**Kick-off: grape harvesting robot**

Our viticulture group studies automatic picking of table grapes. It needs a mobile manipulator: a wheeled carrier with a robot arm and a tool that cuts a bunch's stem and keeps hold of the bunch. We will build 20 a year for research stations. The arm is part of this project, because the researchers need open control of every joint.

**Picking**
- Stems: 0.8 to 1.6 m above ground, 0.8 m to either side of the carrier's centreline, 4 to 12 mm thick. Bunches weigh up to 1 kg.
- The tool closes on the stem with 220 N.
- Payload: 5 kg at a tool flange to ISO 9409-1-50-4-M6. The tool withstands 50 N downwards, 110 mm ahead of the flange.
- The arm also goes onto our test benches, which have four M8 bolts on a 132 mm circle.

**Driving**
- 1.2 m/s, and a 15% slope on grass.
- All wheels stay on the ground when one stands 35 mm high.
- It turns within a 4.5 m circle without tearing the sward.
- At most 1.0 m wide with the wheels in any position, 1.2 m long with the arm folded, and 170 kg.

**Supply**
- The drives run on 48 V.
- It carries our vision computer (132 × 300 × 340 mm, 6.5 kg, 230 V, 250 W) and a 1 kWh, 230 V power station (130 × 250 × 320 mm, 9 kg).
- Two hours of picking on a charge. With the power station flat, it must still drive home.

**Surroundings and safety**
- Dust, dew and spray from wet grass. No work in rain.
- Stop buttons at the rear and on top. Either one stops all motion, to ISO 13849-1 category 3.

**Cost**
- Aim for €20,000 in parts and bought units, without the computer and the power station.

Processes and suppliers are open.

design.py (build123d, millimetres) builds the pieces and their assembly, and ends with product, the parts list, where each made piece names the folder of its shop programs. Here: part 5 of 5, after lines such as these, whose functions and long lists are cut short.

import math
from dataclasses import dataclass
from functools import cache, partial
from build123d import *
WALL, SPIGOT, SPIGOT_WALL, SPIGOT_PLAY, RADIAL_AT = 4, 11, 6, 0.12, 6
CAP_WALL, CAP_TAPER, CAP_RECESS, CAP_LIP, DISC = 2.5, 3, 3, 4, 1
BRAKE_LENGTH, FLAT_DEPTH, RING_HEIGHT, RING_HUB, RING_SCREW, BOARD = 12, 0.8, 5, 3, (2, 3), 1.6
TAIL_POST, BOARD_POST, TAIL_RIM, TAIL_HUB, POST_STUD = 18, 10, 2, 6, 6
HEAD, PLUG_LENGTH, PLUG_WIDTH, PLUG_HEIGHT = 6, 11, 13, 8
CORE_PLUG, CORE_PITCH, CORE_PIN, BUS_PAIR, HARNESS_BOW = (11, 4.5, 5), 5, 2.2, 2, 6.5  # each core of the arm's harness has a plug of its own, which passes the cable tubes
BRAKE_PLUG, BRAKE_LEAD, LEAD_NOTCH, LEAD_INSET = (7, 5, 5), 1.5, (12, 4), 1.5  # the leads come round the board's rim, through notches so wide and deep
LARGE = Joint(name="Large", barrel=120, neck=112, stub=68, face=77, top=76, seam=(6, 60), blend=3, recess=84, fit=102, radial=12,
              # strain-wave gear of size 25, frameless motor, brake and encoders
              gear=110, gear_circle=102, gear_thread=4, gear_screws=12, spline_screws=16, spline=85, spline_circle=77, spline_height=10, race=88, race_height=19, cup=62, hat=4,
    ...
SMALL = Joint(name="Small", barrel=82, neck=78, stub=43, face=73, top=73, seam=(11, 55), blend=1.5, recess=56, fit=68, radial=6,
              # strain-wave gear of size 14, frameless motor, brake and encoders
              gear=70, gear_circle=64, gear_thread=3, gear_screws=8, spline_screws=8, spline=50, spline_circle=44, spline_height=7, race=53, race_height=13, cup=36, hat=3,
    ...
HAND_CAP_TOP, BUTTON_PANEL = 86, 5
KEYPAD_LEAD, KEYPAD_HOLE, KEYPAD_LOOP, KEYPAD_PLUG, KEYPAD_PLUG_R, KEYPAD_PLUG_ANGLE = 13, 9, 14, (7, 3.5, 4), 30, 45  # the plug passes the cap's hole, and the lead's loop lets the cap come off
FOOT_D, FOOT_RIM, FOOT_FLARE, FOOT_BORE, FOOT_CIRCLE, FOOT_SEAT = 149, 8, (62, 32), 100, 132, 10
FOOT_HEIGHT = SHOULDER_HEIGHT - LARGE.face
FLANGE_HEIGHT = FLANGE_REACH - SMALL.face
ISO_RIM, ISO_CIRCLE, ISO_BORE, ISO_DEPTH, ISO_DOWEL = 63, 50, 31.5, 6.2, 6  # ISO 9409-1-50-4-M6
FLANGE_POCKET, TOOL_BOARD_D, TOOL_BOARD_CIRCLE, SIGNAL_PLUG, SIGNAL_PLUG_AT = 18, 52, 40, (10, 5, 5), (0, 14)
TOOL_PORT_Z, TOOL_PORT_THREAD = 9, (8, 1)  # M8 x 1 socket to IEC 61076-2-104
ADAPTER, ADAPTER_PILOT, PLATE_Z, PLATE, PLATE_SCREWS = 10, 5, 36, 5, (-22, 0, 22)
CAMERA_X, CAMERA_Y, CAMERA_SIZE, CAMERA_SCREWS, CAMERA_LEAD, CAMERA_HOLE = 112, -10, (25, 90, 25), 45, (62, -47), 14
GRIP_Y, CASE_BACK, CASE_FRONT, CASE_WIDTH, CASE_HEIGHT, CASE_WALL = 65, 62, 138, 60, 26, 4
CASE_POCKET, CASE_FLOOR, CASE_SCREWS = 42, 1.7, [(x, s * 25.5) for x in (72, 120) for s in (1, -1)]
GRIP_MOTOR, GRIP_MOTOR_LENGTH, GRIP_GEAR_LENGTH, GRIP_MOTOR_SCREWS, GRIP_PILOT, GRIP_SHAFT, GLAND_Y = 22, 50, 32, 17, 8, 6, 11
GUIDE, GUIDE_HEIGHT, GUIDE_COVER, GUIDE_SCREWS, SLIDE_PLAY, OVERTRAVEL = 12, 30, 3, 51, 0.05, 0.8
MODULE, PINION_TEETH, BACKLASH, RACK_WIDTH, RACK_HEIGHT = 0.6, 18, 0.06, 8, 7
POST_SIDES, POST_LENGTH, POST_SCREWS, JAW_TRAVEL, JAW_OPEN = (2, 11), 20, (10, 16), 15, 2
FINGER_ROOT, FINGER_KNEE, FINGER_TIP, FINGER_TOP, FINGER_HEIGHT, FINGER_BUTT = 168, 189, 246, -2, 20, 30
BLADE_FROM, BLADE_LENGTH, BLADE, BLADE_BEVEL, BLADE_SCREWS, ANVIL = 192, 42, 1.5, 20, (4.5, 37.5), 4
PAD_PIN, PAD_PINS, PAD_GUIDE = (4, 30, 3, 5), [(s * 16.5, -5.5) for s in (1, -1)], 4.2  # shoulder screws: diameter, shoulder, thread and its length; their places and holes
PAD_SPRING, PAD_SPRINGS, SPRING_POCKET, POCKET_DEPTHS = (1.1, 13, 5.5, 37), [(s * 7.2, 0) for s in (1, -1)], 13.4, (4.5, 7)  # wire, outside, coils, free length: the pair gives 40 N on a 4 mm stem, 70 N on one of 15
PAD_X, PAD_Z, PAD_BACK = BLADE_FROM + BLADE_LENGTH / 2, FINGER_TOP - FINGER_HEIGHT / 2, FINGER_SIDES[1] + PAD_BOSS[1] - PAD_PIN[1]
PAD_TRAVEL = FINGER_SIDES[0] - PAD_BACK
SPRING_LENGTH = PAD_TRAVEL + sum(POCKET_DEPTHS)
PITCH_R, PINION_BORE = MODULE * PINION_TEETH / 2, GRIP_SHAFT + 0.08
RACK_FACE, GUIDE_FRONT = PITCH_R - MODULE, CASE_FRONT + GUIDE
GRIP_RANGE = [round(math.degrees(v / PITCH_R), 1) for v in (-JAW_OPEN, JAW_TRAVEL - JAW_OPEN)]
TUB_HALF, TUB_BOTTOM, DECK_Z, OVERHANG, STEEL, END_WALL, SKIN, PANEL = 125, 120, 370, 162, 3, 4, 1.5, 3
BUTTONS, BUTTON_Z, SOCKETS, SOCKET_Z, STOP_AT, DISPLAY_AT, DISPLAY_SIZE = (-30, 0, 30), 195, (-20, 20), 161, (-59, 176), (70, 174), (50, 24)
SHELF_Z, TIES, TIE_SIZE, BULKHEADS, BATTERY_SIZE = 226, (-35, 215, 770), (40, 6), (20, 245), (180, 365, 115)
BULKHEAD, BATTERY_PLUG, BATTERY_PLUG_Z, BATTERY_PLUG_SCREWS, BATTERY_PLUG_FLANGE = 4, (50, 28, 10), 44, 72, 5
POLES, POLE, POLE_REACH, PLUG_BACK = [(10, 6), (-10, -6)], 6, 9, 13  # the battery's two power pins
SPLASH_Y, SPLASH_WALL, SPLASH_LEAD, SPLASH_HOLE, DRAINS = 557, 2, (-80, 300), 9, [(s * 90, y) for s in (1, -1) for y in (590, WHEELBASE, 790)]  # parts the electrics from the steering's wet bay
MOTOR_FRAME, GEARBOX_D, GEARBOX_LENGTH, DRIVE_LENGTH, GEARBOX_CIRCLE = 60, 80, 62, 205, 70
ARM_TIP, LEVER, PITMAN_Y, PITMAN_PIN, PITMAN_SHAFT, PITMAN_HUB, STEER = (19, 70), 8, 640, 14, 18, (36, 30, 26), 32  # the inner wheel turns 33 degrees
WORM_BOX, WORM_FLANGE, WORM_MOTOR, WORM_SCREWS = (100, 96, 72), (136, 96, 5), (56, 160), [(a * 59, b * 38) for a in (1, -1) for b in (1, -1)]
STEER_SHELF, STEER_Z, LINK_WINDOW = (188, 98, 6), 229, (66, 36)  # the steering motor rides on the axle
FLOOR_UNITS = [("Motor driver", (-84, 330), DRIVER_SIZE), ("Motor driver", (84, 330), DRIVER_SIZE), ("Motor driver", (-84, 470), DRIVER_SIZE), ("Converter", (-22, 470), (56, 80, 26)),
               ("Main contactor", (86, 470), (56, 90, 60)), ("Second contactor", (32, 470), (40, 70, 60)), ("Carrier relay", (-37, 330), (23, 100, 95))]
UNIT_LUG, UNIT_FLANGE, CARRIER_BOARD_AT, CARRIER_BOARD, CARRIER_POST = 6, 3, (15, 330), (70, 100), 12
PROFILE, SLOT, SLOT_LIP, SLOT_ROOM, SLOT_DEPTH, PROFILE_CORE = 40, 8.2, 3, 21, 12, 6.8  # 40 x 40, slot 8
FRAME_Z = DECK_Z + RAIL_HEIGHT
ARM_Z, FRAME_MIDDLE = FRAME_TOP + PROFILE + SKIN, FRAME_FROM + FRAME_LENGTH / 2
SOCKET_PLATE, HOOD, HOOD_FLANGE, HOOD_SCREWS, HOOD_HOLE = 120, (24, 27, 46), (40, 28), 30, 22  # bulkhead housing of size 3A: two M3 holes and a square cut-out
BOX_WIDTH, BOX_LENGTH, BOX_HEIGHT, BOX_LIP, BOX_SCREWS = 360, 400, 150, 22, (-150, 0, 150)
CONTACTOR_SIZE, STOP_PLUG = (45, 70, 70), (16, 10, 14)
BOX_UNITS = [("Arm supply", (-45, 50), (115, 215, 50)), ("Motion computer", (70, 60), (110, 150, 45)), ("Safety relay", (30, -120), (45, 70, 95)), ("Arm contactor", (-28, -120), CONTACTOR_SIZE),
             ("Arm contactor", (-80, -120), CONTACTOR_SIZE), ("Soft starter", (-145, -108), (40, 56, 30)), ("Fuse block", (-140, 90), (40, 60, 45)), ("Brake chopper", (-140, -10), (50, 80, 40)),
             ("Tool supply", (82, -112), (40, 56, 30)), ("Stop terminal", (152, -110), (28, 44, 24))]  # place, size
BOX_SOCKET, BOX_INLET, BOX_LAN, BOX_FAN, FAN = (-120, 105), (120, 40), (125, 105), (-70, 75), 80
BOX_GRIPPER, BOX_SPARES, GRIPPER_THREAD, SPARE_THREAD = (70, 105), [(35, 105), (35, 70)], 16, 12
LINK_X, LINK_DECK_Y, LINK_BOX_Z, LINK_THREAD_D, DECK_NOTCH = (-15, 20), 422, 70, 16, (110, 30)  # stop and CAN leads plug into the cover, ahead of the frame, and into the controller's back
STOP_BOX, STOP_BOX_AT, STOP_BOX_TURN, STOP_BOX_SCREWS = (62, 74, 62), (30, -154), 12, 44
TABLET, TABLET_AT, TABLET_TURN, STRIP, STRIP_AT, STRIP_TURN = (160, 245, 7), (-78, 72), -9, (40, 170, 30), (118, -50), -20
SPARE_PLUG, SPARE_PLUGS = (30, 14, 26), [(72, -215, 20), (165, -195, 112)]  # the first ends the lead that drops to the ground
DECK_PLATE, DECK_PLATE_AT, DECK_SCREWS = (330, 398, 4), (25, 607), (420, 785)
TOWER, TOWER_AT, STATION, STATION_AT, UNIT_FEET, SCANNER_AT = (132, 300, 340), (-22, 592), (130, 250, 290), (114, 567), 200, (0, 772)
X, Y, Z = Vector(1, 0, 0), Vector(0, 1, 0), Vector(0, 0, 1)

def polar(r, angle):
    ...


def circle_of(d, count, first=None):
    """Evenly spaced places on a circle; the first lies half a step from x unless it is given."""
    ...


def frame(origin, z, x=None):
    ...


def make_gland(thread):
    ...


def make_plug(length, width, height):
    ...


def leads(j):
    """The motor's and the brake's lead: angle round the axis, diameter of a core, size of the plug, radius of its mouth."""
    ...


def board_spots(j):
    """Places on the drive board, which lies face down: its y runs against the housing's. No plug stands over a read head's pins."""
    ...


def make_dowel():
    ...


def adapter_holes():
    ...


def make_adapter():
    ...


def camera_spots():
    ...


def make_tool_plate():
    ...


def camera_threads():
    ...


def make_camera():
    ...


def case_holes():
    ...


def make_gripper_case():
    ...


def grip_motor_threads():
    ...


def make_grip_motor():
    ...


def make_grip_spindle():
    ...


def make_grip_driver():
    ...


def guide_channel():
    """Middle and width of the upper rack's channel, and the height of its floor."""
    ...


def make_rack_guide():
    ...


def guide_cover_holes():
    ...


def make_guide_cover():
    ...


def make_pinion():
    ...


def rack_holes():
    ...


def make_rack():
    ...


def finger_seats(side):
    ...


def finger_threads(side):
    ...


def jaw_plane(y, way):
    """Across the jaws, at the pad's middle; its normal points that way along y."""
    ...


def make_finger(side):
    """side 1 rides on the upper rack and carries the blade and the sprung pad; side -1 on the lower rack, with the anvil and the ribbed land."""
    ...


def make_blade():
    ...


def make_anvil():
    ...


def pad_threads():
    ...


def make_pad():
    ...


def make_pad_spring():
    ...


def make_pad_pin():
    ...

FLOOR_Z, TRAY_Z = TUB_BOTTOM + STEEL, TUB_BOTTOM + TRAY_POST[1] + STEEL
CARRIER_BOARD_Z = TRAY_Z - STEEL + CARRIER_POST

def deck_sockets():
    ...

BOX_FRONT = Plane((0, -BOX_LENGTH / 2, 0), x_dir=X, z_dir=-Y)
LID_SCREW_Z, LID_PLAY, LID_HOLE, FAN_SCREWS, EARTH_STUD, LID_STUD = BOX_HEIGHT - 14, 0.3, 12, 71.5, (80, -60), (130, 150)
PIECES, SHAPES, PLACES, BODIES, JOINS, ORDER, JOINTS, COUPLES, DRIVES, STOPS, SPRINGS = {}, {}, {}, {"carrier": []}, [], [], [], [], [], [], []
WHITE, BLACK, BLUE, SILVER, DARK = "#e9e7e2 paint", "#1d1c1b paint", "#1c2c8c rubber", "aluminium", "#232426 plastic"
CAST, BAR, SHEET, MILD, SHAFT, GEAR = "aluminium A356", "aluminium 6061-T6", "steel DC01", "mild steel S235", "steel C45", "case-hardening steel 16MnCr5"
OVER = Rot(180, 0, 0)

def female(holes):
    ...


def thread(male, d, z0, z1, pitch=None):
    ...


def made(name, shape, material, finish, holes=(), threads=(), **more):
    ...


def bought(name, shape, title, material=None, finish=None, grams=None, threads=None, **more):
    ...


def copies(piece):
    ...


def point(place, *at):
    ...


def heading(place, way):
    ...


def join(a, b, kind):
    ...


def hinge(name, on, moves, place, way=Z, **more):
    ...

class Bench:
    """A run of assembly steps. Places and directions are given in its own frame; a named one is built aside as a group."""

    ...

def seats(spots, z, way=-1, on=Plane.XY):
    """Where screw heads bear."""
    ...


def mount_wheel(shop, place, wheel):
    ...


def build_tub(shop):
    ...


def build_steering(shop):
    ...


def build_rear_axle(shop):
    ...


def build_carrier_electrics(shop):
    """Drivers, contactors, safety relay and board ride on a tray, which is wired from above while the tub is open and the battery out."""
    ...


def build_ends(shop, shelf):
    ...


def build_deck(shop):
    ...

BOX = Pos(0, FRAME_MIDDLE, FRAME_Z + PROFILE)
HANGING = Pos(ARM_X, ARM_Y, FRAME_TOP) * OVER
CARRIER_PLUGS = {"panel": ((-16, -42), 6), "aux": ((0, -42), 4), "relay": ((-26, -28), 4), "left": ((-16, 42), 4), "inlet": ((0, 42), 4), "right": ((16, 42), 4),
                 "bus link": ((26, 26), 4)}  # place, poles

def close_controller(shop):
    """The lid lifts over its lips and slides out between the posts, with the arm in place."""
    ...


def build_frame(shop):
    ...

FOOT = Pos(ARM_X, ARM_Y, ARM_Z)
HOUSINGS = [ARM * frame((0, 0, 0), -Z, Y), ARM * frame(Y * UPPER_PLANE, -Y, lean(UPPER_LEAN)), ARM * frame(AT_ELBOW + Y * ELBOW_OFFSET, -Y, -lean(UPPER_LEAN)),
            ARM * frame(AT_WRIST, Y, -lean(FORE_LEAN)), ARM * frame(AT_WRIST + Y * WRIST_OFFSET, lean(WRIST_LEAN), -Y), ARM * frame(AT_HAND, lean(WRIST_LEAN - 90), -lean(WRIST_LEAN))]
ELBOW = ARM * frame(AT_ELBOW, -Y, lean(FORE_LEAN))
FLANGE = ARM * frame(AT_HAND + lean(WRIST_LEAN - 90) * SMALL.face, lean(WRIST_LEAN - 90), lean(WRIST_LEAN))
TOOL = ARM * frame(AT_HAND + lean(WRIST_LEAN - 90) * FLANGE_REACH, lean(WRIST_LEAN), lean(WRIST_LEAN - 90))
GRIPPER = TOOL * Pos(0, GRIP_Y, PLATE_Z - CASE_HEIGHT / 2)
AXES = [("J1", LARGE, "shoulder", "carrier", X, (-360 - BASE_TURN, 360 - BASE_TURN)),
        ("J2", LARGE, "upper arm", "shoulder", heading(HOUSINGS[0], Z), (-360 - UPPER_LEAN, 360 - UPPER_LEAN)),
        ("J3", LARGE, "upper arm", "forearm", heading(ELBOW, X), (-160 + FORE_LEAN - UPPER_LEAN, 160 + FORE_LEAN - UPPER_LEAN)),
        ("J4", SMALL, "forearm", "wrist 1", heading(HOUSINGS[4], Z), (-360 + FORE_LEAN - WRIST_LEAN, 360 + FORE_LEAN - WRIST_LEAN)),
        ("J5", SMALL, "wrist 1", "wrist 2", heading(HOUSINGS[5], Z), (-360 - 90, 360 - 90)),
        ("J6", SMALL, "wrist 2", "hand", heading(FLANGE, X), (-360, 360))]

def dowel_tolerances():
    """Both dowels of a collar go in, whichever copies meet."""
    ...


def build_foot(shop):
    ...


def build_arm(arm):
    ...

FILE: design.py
def fit_pad(hand, finger):
    """The pad slides on two shoulder screws. Its springs clamp the stem as the blade enters it, and keep it once the blade is on the anvil."""
    on, (d, shoulder, thread_d, length) = hand.at(Location(jaw_plane(PAD_BACK, -1)), "stem pad"), PAD_PIN
    floor = POCKET_DEPTHS[0] - SPRING_LENGTH
    springs = on.at(Location(), hand.body).each(made("Pad spring", make_pad_spring, "stainless steel 304", "stainless steel"), [Pos(*at, floor) for at in PAD_SPRINGS], Z, 15)
    pad = on.fit(made("Stem pad", make_pad, BAR, "#34343b anodised aluminium", pad_threads()), Location(), Z, 20)
    pin = bought("Pad pin", make_pad_pin, f"shoulder screw {d} x {shoulder}, M{thread_d}", "stainless steel 303", "stainless steel", threads=thread(True, thread_d, -shoulder, -shoulder - length))
    pins = on.each(pin, [Pos(*at, -shoulder) * OVER for at in PAD_PINS], -Z, 45)
    JOINTS.append({"name": on.body, "type": "slide", "on": hand.body, "moves": on.body, "at": list(on.place.position), "axis": list(heading(on.place, -Z)), "range": [0, PAD_TRAVEL]})
    STOPS.extend({"joint": on.body, "at": at, "between": [piece, finger]} for at, piece in ((0, pins[0]), (PAD_TRAVEL, pad)))
    SPRINGS.extend({"copy": spring, "from": [hand.body, list(point(on.place, *at, floor))], "to": [on.body, list(point(on.place, *at, POCKET_DEPTHS[0]))]} for spring, at in zip(springs, PAD_SPRINGS))


def build_gripper():
    grip, nose = Bench("gripper", GRIPPER, "hand"), lambda x: Location(Plane.YZ.offset(x))
    case = grip.fit(made("Gripper case", make_gripper_case, BAR, "#8b8c8e anodised aluminium", case_holes()))
    title, face, opened = "planetary gear motor 22 mm, brushless 24 V 12 W, high-torque gearhead 300:1, 4 N m, with encoder", nose(CASE_FRONT - CASE_WALL), Rot(0, 0, GRIP_RANGE[0])
    motor = [grip.copy(bought("Gripper motor", make_grip_motor, title, "stainless steel 303", "steel", 85, female(grip_motor_threads())), face),
             grip.copy(bought("Gripper motor shaft", make_grip_spindle, title, "stainless steel 420", "steel", 3), face * opened, "pinion")]
    grip.put(motor, path=[list(heading(GRIPPER, -X * 17.7)), list(heading(GRIPPER, Z * 30))])
    grip.screws("ISO10642", 3, 8, case_holes()[6:8])
    join(grip.fit(bought("Gripper driver", make_grip_driver, "potted motor driver 24 V 2 A, RS485", "PC", DARK, 8), Pos(CASE_BACK + 44, 16, CASE_FLOOR - CASE_HEIGHT / 2), Z, 30), case, "glue")
    grip.fit(bought("Gripper gland", partial(make_gland, 10), "cable gland M10", "PA6", DARK, 4, thread(True, 10, 0, -6)), frame((CASE_BACK, GLAND_Y, 0), -X, Y), -X, 15)
    front = grip.at(nose(CASE_FRONT))
    guide = front.fit(made("Rack guide", make_rack_guide, BAR, "#23506e anodised aluminium"), Location(), Z, 20)  # hard anodised and greased
    slide_z = guide_channel()[2] + SLIDE_PLAY
    pinion = front.fit(made("Pinion", make_pinion, GEAR, "steel"), Pos(0, 0, slide_z) * opened, Z, 15, "pinion")
    join(pinion, motor[1], "glue")
    racks = []
    for side, jaw in ((1, "blade jaw"), (-1, "anvil jaw")):
        place = Rot(0, 0, 90 - 90 * side) * frame((JAW_OPEN, RACK_FACE + RACK_HEIGHT, slide_z + RACK_WIDTH), -Y, X)
        racks.append(front.fit(made("Rack", make_rack, GEAR, "blackened steel", rack_holes()), place, Z, 15, jaw))
    cover = front.fit(made("Guide cover", make_guide_cover, "stainless steel 304", "stainless steel"), Pos(0, 0, GUIDE), Z, 25)
    front.at(Pos(0, 0, GUIDE)).screws("ISO10642", 3, 20, guide_cover_holes())
    for side, jaw, rack in zip((1, -1), ("blade jaw", "anvil jaw"), racks):
        hand, kind = Bench(jaw, GRIPPER * Pos(0, side * JAW_OPEN), jaw), "Blade" if side > 0 else "Anvil"
        finger = hand.fit(made(kind + " finger", partial(make_finger, side), BAR, "#34343b anodised aluminium", finger_threads(side)))
        if side > 0:  # bevel down, so that the edge meets the middle of the anvil
            hand.fit(made("Blade", make_blade, "stainless steel 420", "stainless steel"), Pos(BLADE_FROM + BLADE_LENGTH, 0, FINGER_TOP + BLADE) * Rot(0, 180, 0), Z, 10)
        else:
            hand.fit(made("Anvil", make_anvil, "acetal (POM)", DARK), Pos(BLADE_FROM, 0, FINGER_TOP + ANVIL) * OVER, Z, 10)
        hand.at(Pos(0, 0, BLADE if side > 0 else ANVIL)).screws("ISO7380", 3, 8 if side > 0 else 10, finger_threads(side))
        if side > 0:
            fit_pad(hand, finger)
        grip.take(hand, Y * side, 25)
        Bench("gripper", hand.place, jaw, grip.steps).screws("ISO7380", 3, 16, finger_seats(side))
        JOINTS.append({"name": jaw, "type": "slide", "on": "hand", "moves": jaw, "at": list(point(GRIPPER, GUIDE_FRONT, 0, 0)), "axis": list(heading(GRIPPER, Y * side)), "range": [-JAW_OPEN, JAW_TRAVEL - JAW_OPEN]})
        COUPLES.append({"follows": jaw, "drive": "grip", "ratio": math.radians(PITCH_R), "between": [rack, pinion]})
    hinge("grip", "hand", "pinion", GRIPPER * nose(GUIDE_FRONT), -Z, range=GRIP_RANGE)
    DRIVES.append({"joint": "grip", "by": motor, "rated": 2.5, "peak": 4, "speed": 160})
    return grip


def build_tool(shop):
    face = shop.at(FLANGE * Pos(0, 0, FLANGE_HEIGHT), "hand")
    join(face.fit(bought("Dowel", make_dowel, f"ISO2338 {ISO_DOWEL}x14"), Pos(-ISO_CIRCLE / 2, 0, -ISO_DEPTH), Z, 20), "Tool flange-1", "press")
    face.fit(made("Tool adapter", make_adapter, BAR, "#9a9c98 anodised aluminium", adapter_holes()), Location(), Z, 20)
    face.screws("ISO7380", 6, 16, seats(circle_of(ISO_CIRCLE, 4), ADAPTER))
    tool, on = Bench("tool", TOOL * Pos(0, 0, PLATE_Z), "hand"), shop.at(TOOL * Pos(0, 0, PLATE_Z), "hand")
    tool.grommet(CAMERA_HOLE, PLATE, Pos(*CAMERA_LEAD, PLATE), tool.fit(made("Tool plate", make_tool_plate, BAR, "#a39b90 anodised aluminium")))
    tool.fit(bought("Depth camera", make_camera, "stereo depth camera 90 x 25 x 25, USB 5 V", "aluminium A380", "#7c7f80 aluminium", 75, female(camera_threads())), Pos(CAMERA_X, CAMERA_Y, PLATE), Z, 10)
    tool.screws("ISO7380", 3, 8, seats(camera_spots(), 0, 1))
    tool.take(build_gripper(), -Z, 20)
    tool.screws("ISO7380", 4, 12, seats([(x, GRIP_Y + y) for x, y in CASE_SCREWS], PLATE))
    on.take(tool, Z, 20)
    on.screws("ISO7380", 5, 12, seats([(ADAPTER / 2, y) for y in PLATE_SCREWS], PLATE))


def build_robot():
    shop = Bench(steps=ORDER)
    shelf = build_tub(shop)
    front, loops = build_steering(shop)
    rear = build_rear_axle(shop)
    build_carrier_electrics(shop)
    build_ends(shop, shelf)
    build_deck(shop)
    wheels = [mount_wheel(shop, place, wheel) for place, wheel in rear + front]
    build_frame(shop)
    build_foot(shop)
    build_arm(shop)
    build_tool(shop)
    close_controller(shop)
    shop.each(bought("Spare plug", partial(make_plug, *SPARE_PLUG), "two-pole lever connector, 24 V 5 A", "PC", "#d8c2b4 plastic"), [Pos(at) for at in SPARE_PLUGS], -Y, 40)
    return wheels, loops


# ---------------------------------------------------------------- cables
CABLES = []
SHEATH, RED, NETWORK, EARTH = "black rubber", "#b5323c rubber", "#2f9be0 rubber", "#a9b820 rubber"
# where the spare length of the outside cables hangs
CAMERA_SLACK = [(-205, 275, 1550), (-195, 275, 1445), (-200, 270, 1215), (-310, 265, 1090), (-410, 260, 995), (-400, 260, 940), (-315, 270, 855), (-250, 290, 780), (-175, 315, 675), (-135, 330, 650),
                (-135, 300, 605), (-145, 240, 625), (-90, 170, 675), (-60, 170, 645), (-100, 260, 595)]
GRIPPER_SLACK = [(-165, 160, 1600), (-130, 225, 1545), (-85, 295, 1500), (-60, 270, 1360), (-18, 195, 1205), (87, 140, 980), (195, 300, 795), (270, 290, 665), (255, 150, 560), (260, 20, 545), (240, -15, 615),
                 (215, 40, 625), (255, 45, 595), (245, -30, 550), (215, -100, 545), (125, -110, 505), (75, -95, 520)]
PORT_SLACK = [(-115, 305, 1590), (-85, 305, 1500), (-40, 280, 1360), (10, 200, 1205), (95, 148, 990), (205, 310, 790), (270, 330, 650), (220, 420, 560), (90, 415, 540)]
ARM_SLACK = [(-40, 40, 655), (-85, -20, 620), (-125, -70, 580), (-130, -105, 545), (-110, -115, 485), (-80, -110, 465), (-10, -100, 495), (60, -80, 555), (135, -35, 600), (225, 20, 610), (265, 10, 580),
             (215, -20, 585), (130, -50, 585), (35, -65, 570), (-70, -80, 560), (-105, -100, 525), (-80, -95, 482), (0, -82, 512), (60, -95, 570), (15, -90, 592), (-40, -100, 580), (-40, -112, 545), (10, -115, 530),
             (40, -125, 535), (-30, -125, 465), (-90, -115, 420), (-120, -100, 435)]
COIL_TIE, COIL_TIE_R = Plane((48, -82, 566), z_dir=(1, 0, 0.4)), 26  # a white tie round the arm cable's spare turns
NETWORK_SLACK = [(30, 380, 600), (40, 150, 590), (72, 20, 620), (85, -30, 615), (140, -95, 570), (195, -115, 530), (225, -120, 520), (195, -130, 500), (135, -110, 520)]
DROP_SLACK = [(35, -130, 565), (10, -130, 590), (62, -70, 615), (75, -20, 655), (100, 0, 675), (80, -80, 615), (95, -125, 530), (95, -110, 440), (62, -168, 385), (50, -185, 320), (62, -205, 230), (68, -213, 130)]
LOOP_SLACK = [(-70, -95, 430), (-40, -165, 372), (-10, -178, 315), (65, -180, 320), (105, -172, 368), (145, -135, 385), (120, -100, 450), (155, -155, 380), (175, -180, 325), (165, -190, 215)]


def lay(d, colour, points):
    CABLES.append({"d": d, "finish": colour, "through": [[body, [round(v, 2) for v in at], [round(v, 4) for v in way.normalized()]] for body, at, way in points]})


def bends(corners, radius):
    """Straight runs from corner to corner with an arc at each."""
    points = [(*corners[0], corners[1][1] - corners[0][1])]
    for (_, before), (body, at), (_, after) in zip(corners, corners[1:], corners[2:]):
        come, go = (at - before).normalized(), (after - at).normalized()
        reach = min(radius * math.tan(math.radians(come.get_angle(go)) / 2), (at - points[-1][1]).length, (after - at).length)
        for p, way in ((at - come * reach, come), (at + go * reach, go)):
            if (p - points[-1][1]).length > 0.5:
                points.append((body, p, way))
    return points + [(*corners[-1], corners[-1][1] - corners[-2][1])] * ((corners[-1][1] - points[-1][1]).length > 0.5)


def wire(d, corners, place=Location(), body="carrier", colour=SHEATH):
    lay(d, colour, bends([(body, point(place, *at)) for at in corners], 3 * d))


def arch(d, a, b, z, place=Location(), colour=SHEATH):
    wire(d, [a, (*a[:2], z), (*b[:2], z), b], place, colour=colour)


def drape(d, start, slack, end, colour=SHEATH, on_hand=0):
    """A cable that hangs; start and end are the corners of its guided runs, and the first places of the slack may ride with the hand."""
    head, tail = bends([("hand" if on_hand else "carrier", Vector(p)) for p in start], 3 * d), bends([("carrier", Vector(p)) for p in end], 3 * d)
    places = [head[-1][1], *map(Vector, slack), tail[0][1]]
    middle = [("hand" if k < on_hand else "carrier", at, (at - before).normalized() + (after - at).normalized()) for k, (before, at, after) in enumerate(zip(places, places[1:], places[2:]))]
    lay(d, colour, head + middle + tail)


def way_of(body, place, corners, at_plugs=0):
    """Corners of the harness; at the first of them its cores lie as far apart as their plugs."""
    return [(body, point(place, *at), heading(place, Y), k < at_plugs) for k, at in enumerate(corners)]

def wire_arm():
    """Two loose, fine-stranded power cores and the bus pair go from board to board. A full turn winds them round each other in the cable tube and takes 1.5 mm; the bow under the cap gives 5."""
    stub, tube, half = [], [], CORE_PLUG[0] / 2
    for (_, j, body, *_), place in zip(AXES, HOUSINGS):
        z, spots, rim = j.board - BOARD - (CORE_PLUG[2] - 1) / 2, board_spots(j), j.board_d / 2 - LEAD_INSET
        mouth, bow = spots["tube_plug"][0] + half, z - HARNESS_BOW
        stub.append(way_of(body, place, [(spots["stub_plug"][0] + half, 0, z), (j.lane, 0, z), (j.lane, 0, 0), (j.lane + j.bend + 4, 0, 0)], 2))
        tube.append(way_of(body, place, [(mouth, 0, z), (mouth + 3, 0, z), (-j.bend - 3, 0, bow), (0, 0, bow), (0, 0, j.tube_end + 4)], 2))
        angle, d, size, mouth = leads(j)["motor_plug"]
        entry = j.board - BOARD - (size[2] - 1) / 2
        for y in (-1.1 * d, 0, 1.1 * d):
            wire(d, [(j.lead_circle / 2, y, j.stator_end), (j.lead_circle / 2, y, j.casing_end - 4), (rim, y, j.tail + 2), (rim, y, entry), (mouth, y, entry)], place * Rot(0, 0, angle), body)
        angle, d, _, mouth = leads(j)["brake_plug"]
        wire(d, [(j.brake / 2, 0, j.casing_end - 4), (rim, 0, j.casing_end - 4), (rim, 0, z), (mouth, 0, z)], place * Rot(0, 0, angle), body)
    elbow, plugs = way_of("forearm", ELBOW, [(0, 0, -2 * SMALL.bend), (0, 0, 0), (2 * SMALL.bend, 0, 0)]), FLANGE_POCKET - BOARD_POST - BOARD - CORE_PLUG[2]
    socket, tool = way_of("carrier", FOOT, [(0, 0, -SKIN - PROFILE - STEEL), (0, 0, FOOT_HEIGHT)], 1), way_of("hand", FLANGE, [(0, 0, plugs), (0, 0, plugs - 3), (0, 0, 1 - SPIGOT)], 2)
    ways = [socket + tube[0][::-1], stub[0] + tube[1][::-1], stub[1] + stub[2][::-1], tube[2] + elbow + stub[3][::-1], tube[3] + stub[4][::-1], tube[4] + stub[5][::-1], tube[5] + tool[::-1]]
    for way, j in zip(ways, [LARGE] * 3 + [SMALL] * 4):
        run, close = way[:1], (j.core + BUS_PAIR) / 2 + 0.3
        for body, at, side, spread in way[1:]:
            side = side * math.copysign(1, side.dot(run[-1][2]))
            run += [(body, (at + run[-1][1]) / 2, (side + run[-1][2]).normalized(), False)] * (side.dot(run[-1][2]) < 0.99) + [(body, at, side, spread)]
        for d, s, colour in ((j.core, 1, RED), (BUS_PAIR, 0, NETWORK), (j.core, -1, SHEATH)):
            lay(d, colour, bends([(body, at + side * s * (CORE_PITCH if spread else close)) for body, at, side, spread in run], j.bend))
    (x, y), top, high = polar(KEYPAD_PLUG_R, -KEYPAD_PLUG_ANGLE), SMALL.board - BOARD - KEYPAD_PLUG[2], CAP_RECESS + CAP_WALL + 5 - HAND_CAP_TOP
    loop = [(*polar(KEYPAD_LOOP, 60 * k), high + k) for k in range(1, 12)]
    wire(2, [(KEYPAD_LEAD, 0, CAP_RECESS - HAND_CAP_TOP), (KEYPAD_LEAD, 0, high), *loop, (x, y, top - 10), (x, y, top)], HOUSINGS[5], "wrist 2")
    notch, (x, y), bow = TOOL_BOARD_D / 2 - 3, SIGNAL_PLUG_AT, 4.5 - SPIGOT
    wire(1, [(0, SMALL.neck / 2 - 10, TOOL_PORT_Z), (0, notch, TOOL_PORT_Z), (0, notch, bow), (x, y, bow), (x, y, FLANGE_POCKET - BOARD_POST - BOARD - SIGNAL_PLUG[2])], FLANGE, "hand")
    back = CASE_FRONT - CASE_WALL - GRIP_MOTOR_LENGTH
    for z, colour in ((-6, SHEATH), (-4, RED)):
        wire(1.5, [(back + 4, 17, z), (back - 6, 17, z), (back - 6, 0, z), (back, 0, z)], GRIPPER, "hand", colour)


def terminal(at, size, base, end, x):
    """A place on top of a unit, at its front (1) or rear (-1) end."""
    return at[0] + x, at[1] + end * (size[1] / 2 - 7), base + size[2]


def carrier_plug(name, aside=0):
    (x, y), _ = CARRIER_PLUGS[name]
    return CARRIER_BOARD_AT[0] + x + aside, CARRIER_BOARD_AT[1] + y, CARRIER_BOARD_Z + BOARD + PLUG_HEIGHT


def wire_carrier():
    left, right, steering, converter, contactor, second, relay = [partial(terminal, at, size, TRAY_Z) for _, at, size in FLOOR_UNITS]
    low, over, front = TRAY_Z + 18, FLOOR_Z + 84, BULKHEADS[1] + BULKHEAD + PLUG_BACK
    high = relay(1, 0)[2] + 12
    for (x, rise), end, colour in zip(POLES, (second(-1, -3), contactor(-1, 2)), (RED, SHEATH)):
        z = SHELF_Z + BATTERY_PLUG_Z + rise
        wire(6, [(x, front, z), (x, front + 130, z), (*end[:2], z), end], colour=colour)
    for d, a, b, z in ((6, second(1, 4), contactor(1, -22), over + 10), (4, second(-1, 10), contactor(-1, -10), over + 2), (4, contactor(1, -12), converter(1, 0), over + 22),
                       (7, contactor(1, 22), right(1, 22), over + 15), (7, contactor(1, 0), left(1, 10), over + 34), (7, contactor(1, 11), steering(-1, 10), over + 44)):
        arch(d, a, b, z, colour=RED)
    for driver in (left, right):
        x, y, _ = driver(-1, 0)
        wire(7, [(x, y - 7, low), (x, MOTOR_FRAME / 2, low)])
    (x, z), side, entry = SPLASH_LEAD, -WORM_BOX[0] / 2, STEER_Z + 45
    lay(7, SHEATH, bends([("carrier", Vector(at)) for at in (steering(1, 0), (*steering(1, 0)[:2], z), (x, SPLASH_Y + 20, z))]
                         + [("front axle", Vector(at)) for at in ((side - 50, PITMAN_Y - 15, z + 10), (side - 50, PITMAN_Y + 30, entry), (side, PITMAN_Y + 30, entry))], 21))
    for a, b, z in ((converter(-1, 10), carrier_plug("inlet"), low + 26), (carrier_plug("right"), right(1, -20), low + 30), (left(1, -20), steering(-1, -20), low + 30),
                    (carrier_plug("relay"), relay(-1, 7), high), (relay(1, -7), second(-1, -14), high + 6), (relay(1, 7), contactor(-1, -22), high)):
        arch(3, a, b, z)
    a, b, z = carrier_plug("left"), left(1, 22), low + 30
    wire(3, [a, (*a[:2], z), (a[0], a[1] + 20, z), (b[0], a[1] + 20, z), (*b[:2], z), b])
    for (x, y), end, z in zip(deck_sockets(), (relay(1, 0), carrier_plug("bus link")), (high + 50, high + 60)):
        arch(5, (x, y, DECK_Z - 20), end, z)
    inside, fork = -OVERHANG - PANEL, 60 - OVERHANG
    (x, z), (lane, y, top) = STOP_AT, relay(-1, -7)
    wire(3, [(lane, y, top), (lane, y, high), (lane, y - 19, high), (lane, y - 19, over), (lane, fork + 50, over), (x, fork, z), (x, inside + 30, z)])
    x, y, z = converter(-1, 21)
    beside = CARRIER_BOARD_AT[0] - 5
    wire(3, [(x, y, z), (x, y, over), (beside, y - 40, over), (beside, front - 30, over), (-20, front - 90, over), (-20, fork + 50, over), (BUTTONS[0], fork, BUTTON_Z), (BUTTONS[0], inside + 30, BUTTON_Z)])
    for x, (lane, y, top) in zip(BUTTONS[1:], (carrier_plug("panel", -1), carrier_plug("panel", 3))):
        wire(3, [(lane, y, top), (lane, y, over - 6), (lane, fork + 50, over - 6), (x, fork, BUTTON_Z), (x, inside + 30, BUTTON_Z)])
    x, y, z = carrier_plug("aux")
    wire(3, [(x, y, z), (x, y, z + 14), (0, fork + 50, z + 14), (SOCKETS[1], fork, SOCKET_Z), (SOCKETS[1], inside + 16, SOCKET_Z)])
    for d, (across, high), deep, z, aside, colour in ((5, (SOCKETS[0], SOCKET_Z), 16, low, -20, RED), (2, DISPLAY_AT, 12, low + 5, -12, SHEATH)):
        (x, y, _), lane, up = contactor(-1, aside), right(1, aside - 8)[0], z + 36
        wire(d, [(across, inside + deep, high), (across, fork, high), (0, fork + 50, z), (0, front - 140, z), (lane, front - 30, up), (lane, y - 50, up), (x, y - 25, up), (x, y - 7, up)], colour=colour)


def wire_controller():
    supply, computer, relay, first, second, starter, fuses, chopper, tool, stops = [partial(terminal, at, size, SKIN) for _, at, size in BOX_UNITS]
    wall, (ix, iz), (sx, sz), over = -BOX_LENGTH / 2, BOX_INLET, BOX_SOCKET, BOX_HEIGHT - 28
    wire(6, [(ix, wall + 26, iz + 8), (ix, wall + 60, iz + 8), (ix, wall + 100, over), (*supply(-1, 40)[:2], over), supply(-1, 40)], BOX)
    (ex, ey), (lx, ly), lug = EARTH_STUD, LID_STUD, SKIN + 2.5
    wire(2.5, [(ix, wall + 26, iz - 10), (ix, ey - 30, iz - 10), (ix, ey - 1, lug), (ex + 15, ey - 1, lug)], BOX, colour=EARTH)
    wire(2.5, [(ex + 15, ey + 1, lug), (lx + 25, ey + 1, lug), (lx + 25, ly, 40), (lx + 25, ey, 90), (lx - 45, ly, BOX_HEIGHT - lug), (lx - 15, ly, BOX_HEIGHT - lug)], BOX, colour=EARTH)
    for d, a, b, z in ((8, supply(1, -30), fuses(1, -8), 80), (8, fuses(-1, 0), first(1, 0), 100), (8, first(-1, 0), second(-1, 0), 98), (8, second(1, -4), starter(1, 4), 98),
                       (7, starter(1, -12), chopper(-1, 12), 66), (5, starter(-1, 12), tool(1, -10), 112)):
        arch(d, a, b, z, BOX, RED)
    for a, b, z in ((fuses(1, 12), computer(1, -40), 62), (relay(-1, -10), first(-1, 14), 108), (relay(1, -16), second(1, 14), 120), (relay(1, -6), computer(-1, -28), 108), (stops(1, -6), relay(1, 12), 128)):
        arch(3, a, b, z, BOX)
    (x, y, z), under, lying, bight = stops(-1, 0), BOX_HEIGHT - 14, computer(1, 0)[2] + 8, computer(1, 0)[1] - 25  # the stop box's lead lies in a bight, and stays plugged while the lid is off
    wire(4, [(*STOP_BOX_AT, BOX_HEIGHT), (*STOP_BOX_AT, under), (36, -50, under), (36, 20, lying), (36, bight, lying), (102, bight, lying), (102, 20, lying), (102, -40, lying + 20), (x, y, lying + 20), (x, y, z + STOP_PLUG[2])], BOX)
    for d, start, (x, z), deep, height, colour in ((8, starter(-1, -4), (sx, sz - 3), 0, sz - 3, RED), (4, computer(-1, -45), (sx, sz + 6), 0, over + 8, SHEATH), (4, computer(-1, 45), BOX_LAN, 20, BOX_LAN[1], SHEATH),
                                                   (3, computer(-1, 20), (BOX_GRIPPER[0] + 3, BOX_GRIPPER[1]), 20, BOX_GRIPPER[1], SHEATH)):
        wire(d, [start, (*start[:2], height), (x, wall + 45, height), (x, wall + deep + 12, z), (x, wall + deep, z)], BOX, colour=colour)
    for x, (to, z) in zip((10, 0, -10), [(BOX_GRIPPER[0] - 3, BOX_GRIPPER[1] + 4), *BOX_SPARES]):
        start, lane = tool(-1, x), wall + 32
        wire(3, [start, (*start[:2], z), (start[0], lane, z), (to, lane, z), (to, wall + 20, z)], BOX, colour=RED)
    (stop_x, bus_x), z, back, end = LINK_X, LINK_BOX_Z, -wall - 20, stops(1, 6)
    wire(5, [(stop_x, back, z), (stop_x, back - 16, z), (stop_x + 15, back - 30, z + 14), (140, back - 30, z + 14), (140, 0, z + 14), (*end[:2], z + 14), end], BOX)
    end = computer(1, 10)
    wire(5, [(bus_x, back, z), (bus_x, back - 20, z), (*end[:2], z), end], BOX)
    for x, y in deck_sockets():
        wire(6, [(x, y, DECK_Z + 14), (x, y, BOX.position.Z + z), (x, FRAME_MIDDLE - wall + 14, BOX.position.Z + z)])
    x, y, z = BOX_FAN[0] + 30, -wall - SKIN - 25, BOX_FAN[1] + 35
    for step, colour in ((0, SHEATH), (2, RED)):
        wire(1.5, [(x, y, z + step), (x, y - 20, z + step), (*computer(1, step - 20)[:2], z + step), computer(1, step - 20)], BOX, colour=colour)


def wire_outside():
    plate, front, deck = TOOL * Pos(0, 0, PLATE_Z), BOX * Location(BOX_FRONT), FRAME_Z + DECK_PLATE[2]
    on = lambda place, *corners: [point(place, *at) for at in corners]
    into = lambda at, z: on(front, (*at, z + 12), (*at, z))
    computer = lambda x, z: [(TOWER_AT[0] + x, TOWER_AT[1] - TOWER[1] / 2 - 20, deck + z), (TOWER_AT[0] + x, TOWER_AT[1] - TOWER[1] / 2, deck + z)]
    drape(4, on(plate, (CAMERA_X - CAMERA_SIZE[0] / 2, CAMERA_LEAD[1], PLATE + 13), (*CAMERA_LEAD, PLATE + 13), (*CAMERA_LEAD, -10)), CAMERA_SLACK, computer(-55, 200), on_hand=1)
    drape(5, on(GRIPPER, (CASE_BACK + 26, 16, 0), (CASE_BACK + 10, GLAND_Y, 0), (CASE_BACK - 20, GLAND_Y, 0)), GRIPPER_SLACK, into(BOX_GRIPPER, 14), on_hand=2)
    drape(4, on(FLANGE, *[(0, SMALL.neck / 2 + y, TOOL_PORT_Z) for y in (9, 20)]), PORT_SLACK, computer(55, 150), on_hand=1)
    drape(11, on(HANGING, *[(0, 0, STEEL + HOOD[2] + z) for z in (20, 25)]), ARM_SLACK, on(front, *[(BOX_SOCKET[0], BOX_SOCKET[1] - HOOD[1] / 2 - y, 32) for y in (35, 20)]))
    wire(2.5, [(*polar(COIL_TIE_R, 30 * k), k / 4) for k in range(14)], Location(COIL_TIE), colour="#f1eee4 plastic")
    drape(6, computer(55, 215)[::-1], NETWORK_SLACK, into(BOX_LAN, 14), NETWORK)
    for at, slack, plug in zip(BOX_SPARES, (DROP_SLACK, LOOP_SLACK), SPARE_PLUGS):
        drape(2.5, into(at, 14)[::-1], slack, on(Pos(plug), (0, 0, SPARE_PLUG[2] + 15), (0, 0, SPARE_PLUG[2])), RED)
    strip, outlet = BOX * Pos(*STRIP_AT, BOX_HEIGHT) * Rot(0, 0, STRIP_TURN), Vector(STATION_AT[0] + 6, STATION_AT[1] - STATION[1] / 2 - 14, deck + STATION[2] - 32)
    drape(7, [outlet, outlet - Y * 25], [outlet + (15, -90, 25)], on(strip, *[(0, STRIP[1] / 2 + y, STRIP[2] / 2) for y in (25, 0)]))
    socket = lambda y: on(strip, (0, y, STRIP[2] - 2), (0, y, STRIP[2] + 12))
    drape(6, socket(-50), on(front, (BOX_INLET[0] + 10, BOX_HEIGHT + 55, -40), (BOX_INLET[0] + 28, BOX_HEIGHT - 10, 25), (BOX_INLET[0] + 15, BOX_INLET[1] + 20, 55)), on(front, *[(BOX_INLET[0], BOX_INLET[1] - 12, z) for z in (20, -12)]))
    drape(6, socket(20), [socket(20)[1] + (-30, 90, 40)], computer(55, 260))
    x, y = SCANNER_AT
    wire(4, [(x - 28, y, deck + 20), (x - 55, y, deck + 20), (x - 55, TOWER_AT[1] + TOWER[1] / 2, deck + 20)])


def harness():
    wire_arm(), wire_carrier(), wire_controller(), wire_outside()
    return CABLES


def pick(turn_by, shoulder, elbow, sweep, roll):
    return {"J1": turn_by, "J2": shoulder, "J3": elbow, "J4": elbow - shoulder, "J5": sweep, "J6": roll}


if __name__ == "__main__":
    wheels, loops = build_robot()
    assembly = Compound(children=[
        *copies("Floor"),  # Floor
        *copies("Clinch standoff M4"),  # Clinch standoff M4
        *copies("Side plate"),  # Side plate
        *copies("Clinch nut M5"),  # Clinch nut M5
        *copies("Axle doubler"),  # Axle doubler
        *copies("Battery shelf"),  # Battery shelf
        *copies("Battery rail"),  # Battery rail
        *copies("Axle cheek"),  # Axle cheek
        *copies("Splash wall"),  # Splash wall
        *copies("Battery guide"),  # Battery guide
        *copies("Battery stop"),  # Battery stop
        *copies("Tie"),  # Tie
        *copies("End wall"),  # End wall
        *copies("Cover lug"),  # Cover lug
        *copies("Grommet 9 x 2"),  # Grommet 9 x 2
        *copies("Drain valve"),  # Drain valve
        *copies("Vent filter"),  # Vent filter
        *copies("Motor seal"),  # Motor seal
        *copies("Axle beam"),  # Axle beam
        *copies("Kingpin bush"),  # Kingpin bush
        *copies("Axle pad"),  # Axle pad
        *copies("Axle pivot"),  # Axle pivot
        *copies("Lock nut M10"),  # Lock nut M10
        *copies("Thin nut M12"),  # Thin nut M12
        *copies("Thrust screw"),  # Thrust screw
        *copies("Steering shelf"),  # Steering shelf
        *copies("Steering motor"),  # Steering motor
        *copies("Steering motor shaft"),  # Steering motor shaft
        *copies("Button screw M6x12"),  # Button screw M6x12
        *copies("Pitman arm"),  # Pitman arm
        *copies("Pitman hub"),  # Pitman hub
        *copies("Shaft washer"),  # Shaft washer
        *copies("Cap screw M6x12"),  # Cap screw M6x12
        *copies("Beam spacer"),  # Beam spacer
        *copies("Cap screw M8x65"),  # Cap screw M8x65
        *copies("Knuckle"),  # Knuckle
        *copies("Steering arm"),  # Steering arm
        *copies("Cap screw M6x20"),  # Cap screw M6x20
        *copies("Kingpin"),  # Kingpin
        *copies("Steering link"),  # Steering link
        *copies("Link bush"),  # Link bush
        *copies("Link pin"),  # Link pin
        *copies("Bearing carrier"),  # Bearing carrier
        *copies("Bearing 6005 outer ring"),  # Bearing 6005 outer ring
        *copies("Bearing 6005 inner ring"),  # Bearing 6005 inner ring
        *copies("Stub shaft"),  # Stub shaft
        *copies("Bearing spacer"),  # Bearing spacer
        *copies("Key"),  # Key
        *copies("Cap screw M5x16"),  # Cap screw M5x16
        *copies("Drive shaft"),  # Drive shaft
        *copies("Wheel motor"),  # Wheel motor
        *copies("Wheel motor output"),  # Wheel motor output
        *copies("Axle housing"),  # Axle housing
        *copies("Cap screw M6x130"),  # Cap screw M6x130
        *copies("Drive tray"),  # Drive tray
        *copies("Clinch standoff"),  # Clinch standoff
        *copies("Motor driver"),  # Motor driver
        *copies("Button screw M3x6"),  # Button screw M3x6
        *copies("Converter"),  # Converter
        *copies("Main contactor"),  # Main contactor
        *copies("Second contactor"),  # Second contactor
        *copies("Carrier relay"),  # Carrier relay
        *copies("Carrier board"),  # Carrier board
        *copies("Panel plug"),  # Panel plug
        *copies("Harness plug"),  # Harness plug
        *copies("Button screw M4x10"),  # Button screw M4x10
        *copies("Battery plug"),  # Battery plug
        *copies("Battery contact"),  # Battery contact
        *copies("Button screw M3x8"),  # Button screw M3x8
        *copies("Rear panel"),  # Rear panel
        *copies("Power button"),  # Power button
        *copies("Panel button"),  # Panel button
        *copies("Rear stop button"),  # Rear stop button
        *copies("Panel nut"),  # Panel nut
        *copies("Charging socket"),  # Charging socket
        *copies("Charging socket cap"),  # Charging socket cap
        *copies("Panel socket"),  # Panel socket
        *copies("Socket cap"),  # Socket cap
        *copies("Voltage display"),  # Voltage display
        *copies("Front panel"),  # Front panel
        *copies("Button screw M4x8 plated"),  # Button screw M4x8 plated
        *copies("Corner guard"),  # Corner guard
        *copies("Button screw M4x12"),  # Button screw M4x12
        *copies("Cap screw M5x16 plated"),  # Cap screw M5x16 plated
        *copies("Battery"),  # Battery
        *copies("Battery door"),  # Battery door
        *copies("Battery cushion"),  # Battery cushion
        *copies("Door gasket"),  # Door gasket
        *copies("Latch case"),  # Latch case
        *copies("Latch lever"),  # Latch lever
        *copies("Countersunk screw M3x6"),  # Countersunk screw M3x6
        *copies("Hinge fixed leaf"),  # Hinge fixed leaf
        *copies("Hinge door leaf"),  # Hinge door leaf
        *copies("Button screw M3x10"),  # Button screw M3x10
        *copies("Cover"),  # Cover
        *copies("Stop socket"),  # Stop socket
        *copies("Bus socket"),  # Bus socket
        *copies("Panel nut M16"),  # Panel nut M16
        *copies("Hatch"),  # Hatch
        *copies("Hatch gasket"),  # Hatch gasket
        *copies("Deck rail"),  # Deck rail
        *copies("Slot nut"),  # Slot nut
        *copies("Deck rail cap"),  # Deck rail cap
        *copies("Button screw M6x16"),  # Button screw M6x16
        *copies("Deck plate"),  # Deck plate
        *copies("Vision computer"),  # Vision computer
        *copies("Power station"),  # Power station
        *copies("Power station end"),  # Power station end
        *copies("Laser scanner"),  # Laser scanner
        *copies("Countersunk screw M4x12"),  # Countersunk screw M4x12
        *copies("Button screw M8x12"),  # Button screw M8x12
        *copies("Hub"),  # Hub
        *copies("Washer M16"),  # Washer M16
        *copies("Lock nut M16"),  # Lock nut M16
        *copies("Rim"),  # Rim
        *copies("Tyre"),  # Tyre
        *copies("Cap screw M8x16"),  # Cap screw M8x16
        *copies("Base rail"),  # Base rail
        *copies("Washer M8"),  # Washer M8
        *copies("Button screw M8x50"),  # Button screw M8x50
        *copies("Floor rail"),  # Floor rail
        *copies("Corner bracket"),  # Corner bracket
        *copies("Button screw M8x16"),  # Button screw M8x16
        *copies("Post"),  # Post
        *copies("Controller tray"),  # Controller tray
        *copies("Clinch nut M3"),  # Clinch nut M3
        *copies("Toothed lock washer"),  # Toothed lock washer
        *copies("Earth lug"),  # Earth lug
        *copies("Lock nut M4"),  # Lock nut M4
        *copies("Fan"),  # Fan
        *copies("Fan filter"),  # Fan filter
        *copies("Mains inlet"),  # Mains inlet
        *copies("Network socket"),  # Network socket
        *copies("Gripper socket"),  # Gripper socket
        *copies("Spare socket"),  # Spare socket
        *copies("Panel nut M12"),  # Panel nut M12
        *copies("Heavy socket controller"),  # Heavy socket controller
        *copies("Heavy plug controller"),  # Heavy plug controller
        *copies("Lock nut M3"),  # Lock nut M3
        *copies("Arm supply"),  # Arm supply
        *copies("Motion computer"),  # Motion computer
        *copies("Safety relay"),  # Safety relay
        *copies("Arm contactor"),  # Arm contactor
        *copies("Soft starter"),  # Soft starter
        *copies("Fuse block"),  # Fuse block
        *copies("Brake chopper"),  # Brake chopper
        *copies("Tool supply"),  # Tool supply
        *copies("Stop terminal"),  # Stop terminal
        *copies("Stop plug"),  # Stop plug
        *copies("Button screw M8x10"),  # Button screw M8x10
        *copies("Top rail"),  # Top rail
        *copies("End cap"),  # End cap
        *copies("Arm rail"),  # Arm rail
        *copies("Foot cover"),  # Foot cover
        *copies("Grommet 22 x 1.5"),  # Grommet 22 x 1.5
        *copies("Foot"),  # Foot
        *copies("Cap screw M8x70"),  # Cap screw M8x70
        *copies("Socket plate"),  # Socket plate
        *copies("Foot sleeve"),  # Foot sleeve
        *copies("Heavy socket arm"),  # Heavy socket arm
        *copies("Heavy plug arm"),  # Heavy plug arm
        *copies("Lock nut M8"),  # Lock nut M8
        *copies("Large housing"),  # Large housing
        *copies("Large motor casing"),  # Large motor casing
        *copies("Large stator"),  # Large stator
        *copies("Bearing 6805 outer ring"),  # Bearing 6805 outer ring
        *copies("Bearing 6805 inner ring"),  # Bearing 6805 inner ring
        *copies("Large motor shaft"),  # Large motor shaft
        *copies("Large rotor"),  # Large rotor
        *copies("Large snap ring"),  # Large snap ring
        *copies("Large bearing retainer"),  # Large bearing retainer
        *copies("Large wave washer"),  # Large wave washer
        *copies("Large front plate"),  # Large front plate
        *copies("Large shaft seal"),  # Large shaft seal
        *copies("Large brake"),  # Large brake
        *copies("Large brake disc"),  # Large brake disc
        *copies("Button screw M3x20"),  # Button screw M3x20
        *copies("Large motor encoder ring"),  # Large motor encoder ring
        *copies("Set screw M2x3"),  # Set screw M2x3
        *copies("Standoff M3x18"),  # Standoff M3x18
        *copies("Large flexspline"),  # Large flexspline
        *copies("Large wave generator"),  # Large wave generator
        *copies("Large crossed roller outer ring"),  # Large crossed roller outer ring
        *copies("Large crossed roller inner ring"),  # Large crossed roller inner ring
        *copies("Large circular spline"),  # Large circular spline
        *copies("Large circlip"),  # Large circlip
        *copies("Cap screw M4x40"),  # Cap screw M4x40
        *copies("Large output flange"),  # Large output flange
        *copies("Large nose seal"),  # Large nose seal
        *copies("Large cable tube"),  # Large cable tube
        *copies("Large output seal"),  # Large output seal
        *copies("Cap screw M4x25"),  # Cap screw M4x25
        *copies("Large tail plate"),  # Large tail plate
        *copies("Bearing 6803 outer ring"),  # Bearing 6803 outer ring
        *copies("Bearing 6803 inner ring"),  # Bearing 6803 inner ring
        *copies("Standoff M3x10"),  # Standoff M3x10
        *copies("Large output encoder ring"),  # Large output encoder ring
        *copies("Large drive board"),  # Large drive board
        *copies("Power plug"),  # Power plug
        *copies("Bus plug"),  # Bus plug
        *copies("Large motor plug"),  # Large motor plug
        *copies("Brake plug"),  # Brake plug
        *copies("Motor read head"),  # Motor read head
        *copies("Output read head"),  # Output read head
        *copies("Collar dowel"),  # Collar dowel
        *copies("Countersunk screw M4x10"),  # Countersunk screw M4x10
        *copies("Large joint band"),  # Large joint band
        *copies("Upper arm"),  # Upper arm
        *copies("Elbow"),  # Elbow
        *copies("Forearm"),  # Forearm
        *copies("Small joint band"),  # Small joint band
        *copies("Small housing"),  # Small housing
        *copies("Small motor casing"),  # Small motor casing
        *copies("Small stator"),  # Small stator
        *copies("Small motor shaft"),  # Small motor shaft
        *copies("Small rotor"),  # Small rotor
        *copies("Small snap ring"),  # Small snap ring
        *copies("Small bearing retainer"),  # Small bearing retainer
        *copies("Small wave washer"),  # Small wave washer
        *copies("Small front plate"),  # Small front plate
        *copies("Small shaft seal"),  # Small shaft seal
        *copies("Small brake"),  # Small brake
        *copies("Small brake disc"),  # Small brake disc
        *copies("Small motor encoder ring"),  # Small motor encoder ring
        *copies("Small flexspline"),  # Small flexspline
        *copies("Small wave generator"),  # Small wave generator
        *copies("Small crossed roller outer ring"),  # Small crossed roller outer ring
        *copies("Small crossed roller inner ring"),  # Small crossed roller inner ring
        *copies("Small circular spline"),  # Small circular spline
        *copies("Small circlip"),  # Small circlip
        *copies("Cap screw M3x30"),  # Cap screw M3x30
        *copies("Small output flange"),  # Small output flange
        *copies("Small nose seal"),  # Small nose seal
        *copies("Small cable tube"),  # Small cable tube
        *copies("Small output seal"),  # Small output seal
        *copies("Cap screw M3x20"),  # Cap screw M3x20
        *copies("Small tail plate"),  # Small tail plate
        *copies("Bearing 6800 outer ring"),  # Bearing 6800 outer ring
        *copies("Bearing 6800 inner ring"),  # Bearing 6800 inner ring
        *copies("Small output encoder ring"),  # Small output encoder ring
        *copies("Small drive board"),  # Small drive board
        *copies("Small motor plug"),  # Small motor plug
        *copies("Keypad plug"),  # Keypad plug
        *copies("Elbow gasket"),  # Elbow gasket
        *copies("Elbow cap"),  # Elbow cap
        *copies("Countersunk screw M3x12"),  # Countersunk screw M3x12
        *copies("Elbow cap disc"),  # Elbow cap disc
        *copies("Tool flange"),  # Tool flange
        *copies("Tool port"),  # Tool port
        *copies("Tool board"),  # Tool board
        *copies("Signal plug"),  # Signal plug
        *copies("Large cap gasket"),  # Large cap gasket
        *copies("Large cap"),  # Large cap
        *copies("Countersunk screw M3x8"),  # Countersunk screw M3x8
        *copies("Large cap disc"),  # Large cap disc
        *copies("Small cap gasket"),  # Small cap gasket
        *copies("Small cap"),  # Small cap
        *copies("Small cap disc"),  # Small cap disc
        *copies("Hand cap"),  # Hand cap
        *copies("Countersunk screw M3x25"),  # Countersunk screw M3x25
        *copies("Button panel"),  # Button panel
        *copies("Dowel"),  # Dowel
        *copies("Tool adapter"),  # Tool adapter
        *copies("Tool plate"),  # Tool plate
        *copies("Grommet 14 x 5"),  # Grommet 14 x 5
        *copies("Depth camera"),  # Depth camera
        *copies("Gripper case"),  # Gripper case
        *copies("Gripper motor"),  # Gripper motor
        *copies("Gripper motor shaft"),  # Gripper motor shaft
        *copies("Gripper driver"),  # Gripper driver
        *copies("Gripper gland"),  # Gripper gland
        *copies("Rack guide"),  # Rack guide
        *copies("Pinion"),  # Pinion
        *copies("Rack"),  # Rack
        *copies("Guide cover"),  # Guide cover
        *copies("Countersunk screw M3x20"),  # Countersunk screw M3x20
        *copies("Blade finger"),  # Blade finger
        *copies("Blade"),  # Blade
        *copies("Pad spring"),  # Pad spring
        *copies("Stem pad"),  # Stem pad
        *copies("Pad pin"),  # Pad pin
        *copies("Button screw M3x16"),  # Button screw M3x16
        *copies("Anvil finger"),  # Anvil finger
        *copies("Anvil"),  # Anvil
        *copies("Button screw M5x12"),  # Button screw M5x12
        *copies("Controller lid"),  # Controller lid
        *copies("Grommet 12 x 1.5"),  # Grommet 12 x 1.5
        *copies("Stop box base"),  # Stop box base
        *copies("Stop box lid"),  # Stop box lid
        *copies("Stop mushroom"),  # Stop mushroom
        *copies("Button screw M4x8"),  # Button screw M4x8
        *copies("Tablet"),  # Tablet
        *copies("Socket strip"),  # Socket strip
        *copies("Spare plug"),  # Spare plug
    ])
    shut, wide = GRIP_RANGE
    product = {
        "name": "Grape-harvesting mobile manipulator",
        "yearly": 20,
        "pieces": PIECES,
        "bodies": BODIES,
        "joins": JOINS,
        "joints": JOINTS,
        "stops": STOPS,
        "loops": loops,
        "couples": COUPLES,
        "springs": SPRINGS,
        "tolerances": dowel_tolerances(),
        "bends": [["Battery cushion-1", "Battery-1"], ["Door gasket-1", "End wall-1"]],
        "drives": DRIVES,
        "tools": [{"on": "Tool flange-1", "at": list(TOOL.position), "payload_kg": 5}],
        "rolls": {"along": [0, 1, 0], "wheels": wheels},
        # Carrier, 48 V 60 A: battery with its 60 A fuse > its plug > second contactor > main contactor > a 25 A fuse and 2 x 2.5 mm2 to each of three motor drivers.
        #   These three fuses precharge the drivers, so the contacts close on no load. Ahead of both contacts: 15 A to the charging socket, 5 A to the converter, 1 A to the voltmeter.
        #   The fuses are electronic; the battery's comes out with it. Wheel motors (400 W, with encoder and brake) and steering motor (200 W, with encoder): one cable each from their driver.
        # Carrier, 24 V 5 A: the power button turns the converter on > carrier board > carrier relay and both contactors' coils, the other two buttons and the right rear socket.
        #   The carrier needs neither power station nor controller to move: the middle button resets its relay; while the right one is held, the board has the drivers lift both brakes for pushing;
        #   and a CAN pendant on the right rear socket drives and steers it.
        # CAN: carrier board (120 ohm) > socket in the cover > motion computer > arm cable > drive boards > tool board (120 ohm).
        # Mains, 230 V 6 A: power station > socket strip > vision computer, and controller inlet (switch, fuse, earth stud) > arm supply.
        # Arm, 48 V 20 A: arm supply > 20 A fuse > two arm contactors in series > soft starter > arm cable > drive boards J1 to J6 in a chain > tool board > tool port (24 V 1 A).
        #   The soft starter charges the 3000 uF behind it with 4.8 A at most. The brake chopper lies on the drives' side of it.
        #   Single FEP cores on 30 A plugs: 2.5 mm2 as far as J3, 1.3 mm2 beyond (10 A); CAN is a twisted pair.
        #   Each drive board has the bridge for its motor (20 A peak, which is 14 A rms, in 3 x 1.3 mm2; at the wrist 6 A in 3 x 0.5), three current amplifiers, the brake's switch and both read heads; J6's also feeds and reads the keypad (3.3 V).
        # Tool, 24 V 4 A: soft starter > tool supply > gripper socket > the gripper's driver (2 A), and the two spare leads.
        # Control, 48 V 2 A: arm supply > 3 A fuse > motion computer > fan and safety relay; RS485 goes to the gripper socket.
        # Stop, category 3: both channels of the carrier relay run in series through the rear stop button and, by the stop lead and the stop terminal, the stop box.
        #   Two of its contacts hold one carrier contactor each; the other two lie in the two channels of the controller's safety relay, which holds one arm contactor on each of two contacts.
        #   The stop lead carries these four pairs and no supply, and both relays find a short between its cores. Each pair of mirror contacts lies in its relay's reset loop, so a welded contactor bars the restart.
        #   Either button, or a pulled stop lead, cuts all ten drives, and the brakes close; reset is by hand, at the rear panel and then at the tablet.
        # Sensors: depth camera (USB, 5 V 0.7 A), laser scanner (24 V 0.2 A) and the tool port's trigger go to the vision computer; Ethernet links it to the controller.
        "cables": harness(),
        "order": ORDER,
        "show": [{"move": {"steer": 12}, "seconds": 0.4}, {"move": {"steer": 0, "roll": 350}, "seconds": 1.1},
                 {"move": {**pick(-12, 4, 12, -12, 8), "grip": wide}, "seconds": 0.9},
                 {"move": pick(-12, -26, -18, -12, 8), "seconds": 0.9},
                 {"move": {"grip": shut}, "seconds": 0.6},
                 {"move": pick(25, -38, 22, 20, -10), "seconds": 1.3},
                 {"move": {"grip": wide}, "seconds": 0.4},
                 {"move": {**pick(0, 0, 0, 0, 0), "grip": 0}, "seconds": 1.1}],
        "spec": {"grams": 130000,  # estimate: carrier with battery 70 kg, frame 10 kg, controller and power gear 25 kg, arm and tool 25 kg
                 "volts": 48, "mates": [["Tool flange-1", f"PCD {ISO_CIRCLE}"], ["Foot-1", f"PCD {FOOT_CIRCLE}"]],
                 "work": [{"drive": "grip", "by": "motor", "out": "blade jaw", "travel": JAW_TRAVEL, "newtons": 220, "rated": 4000}],  # 150 N at the blade and 70 N on the pad; a cut lasts under a second and takes the motor's peak torque
                 "loads": [{"on": "Tool plate-1", "newtons": 50, "way": [0, 0, -1], "at": list(point(TOOL, CASE_FRONT - 30, 0, PLATE_Z))}]},
    }
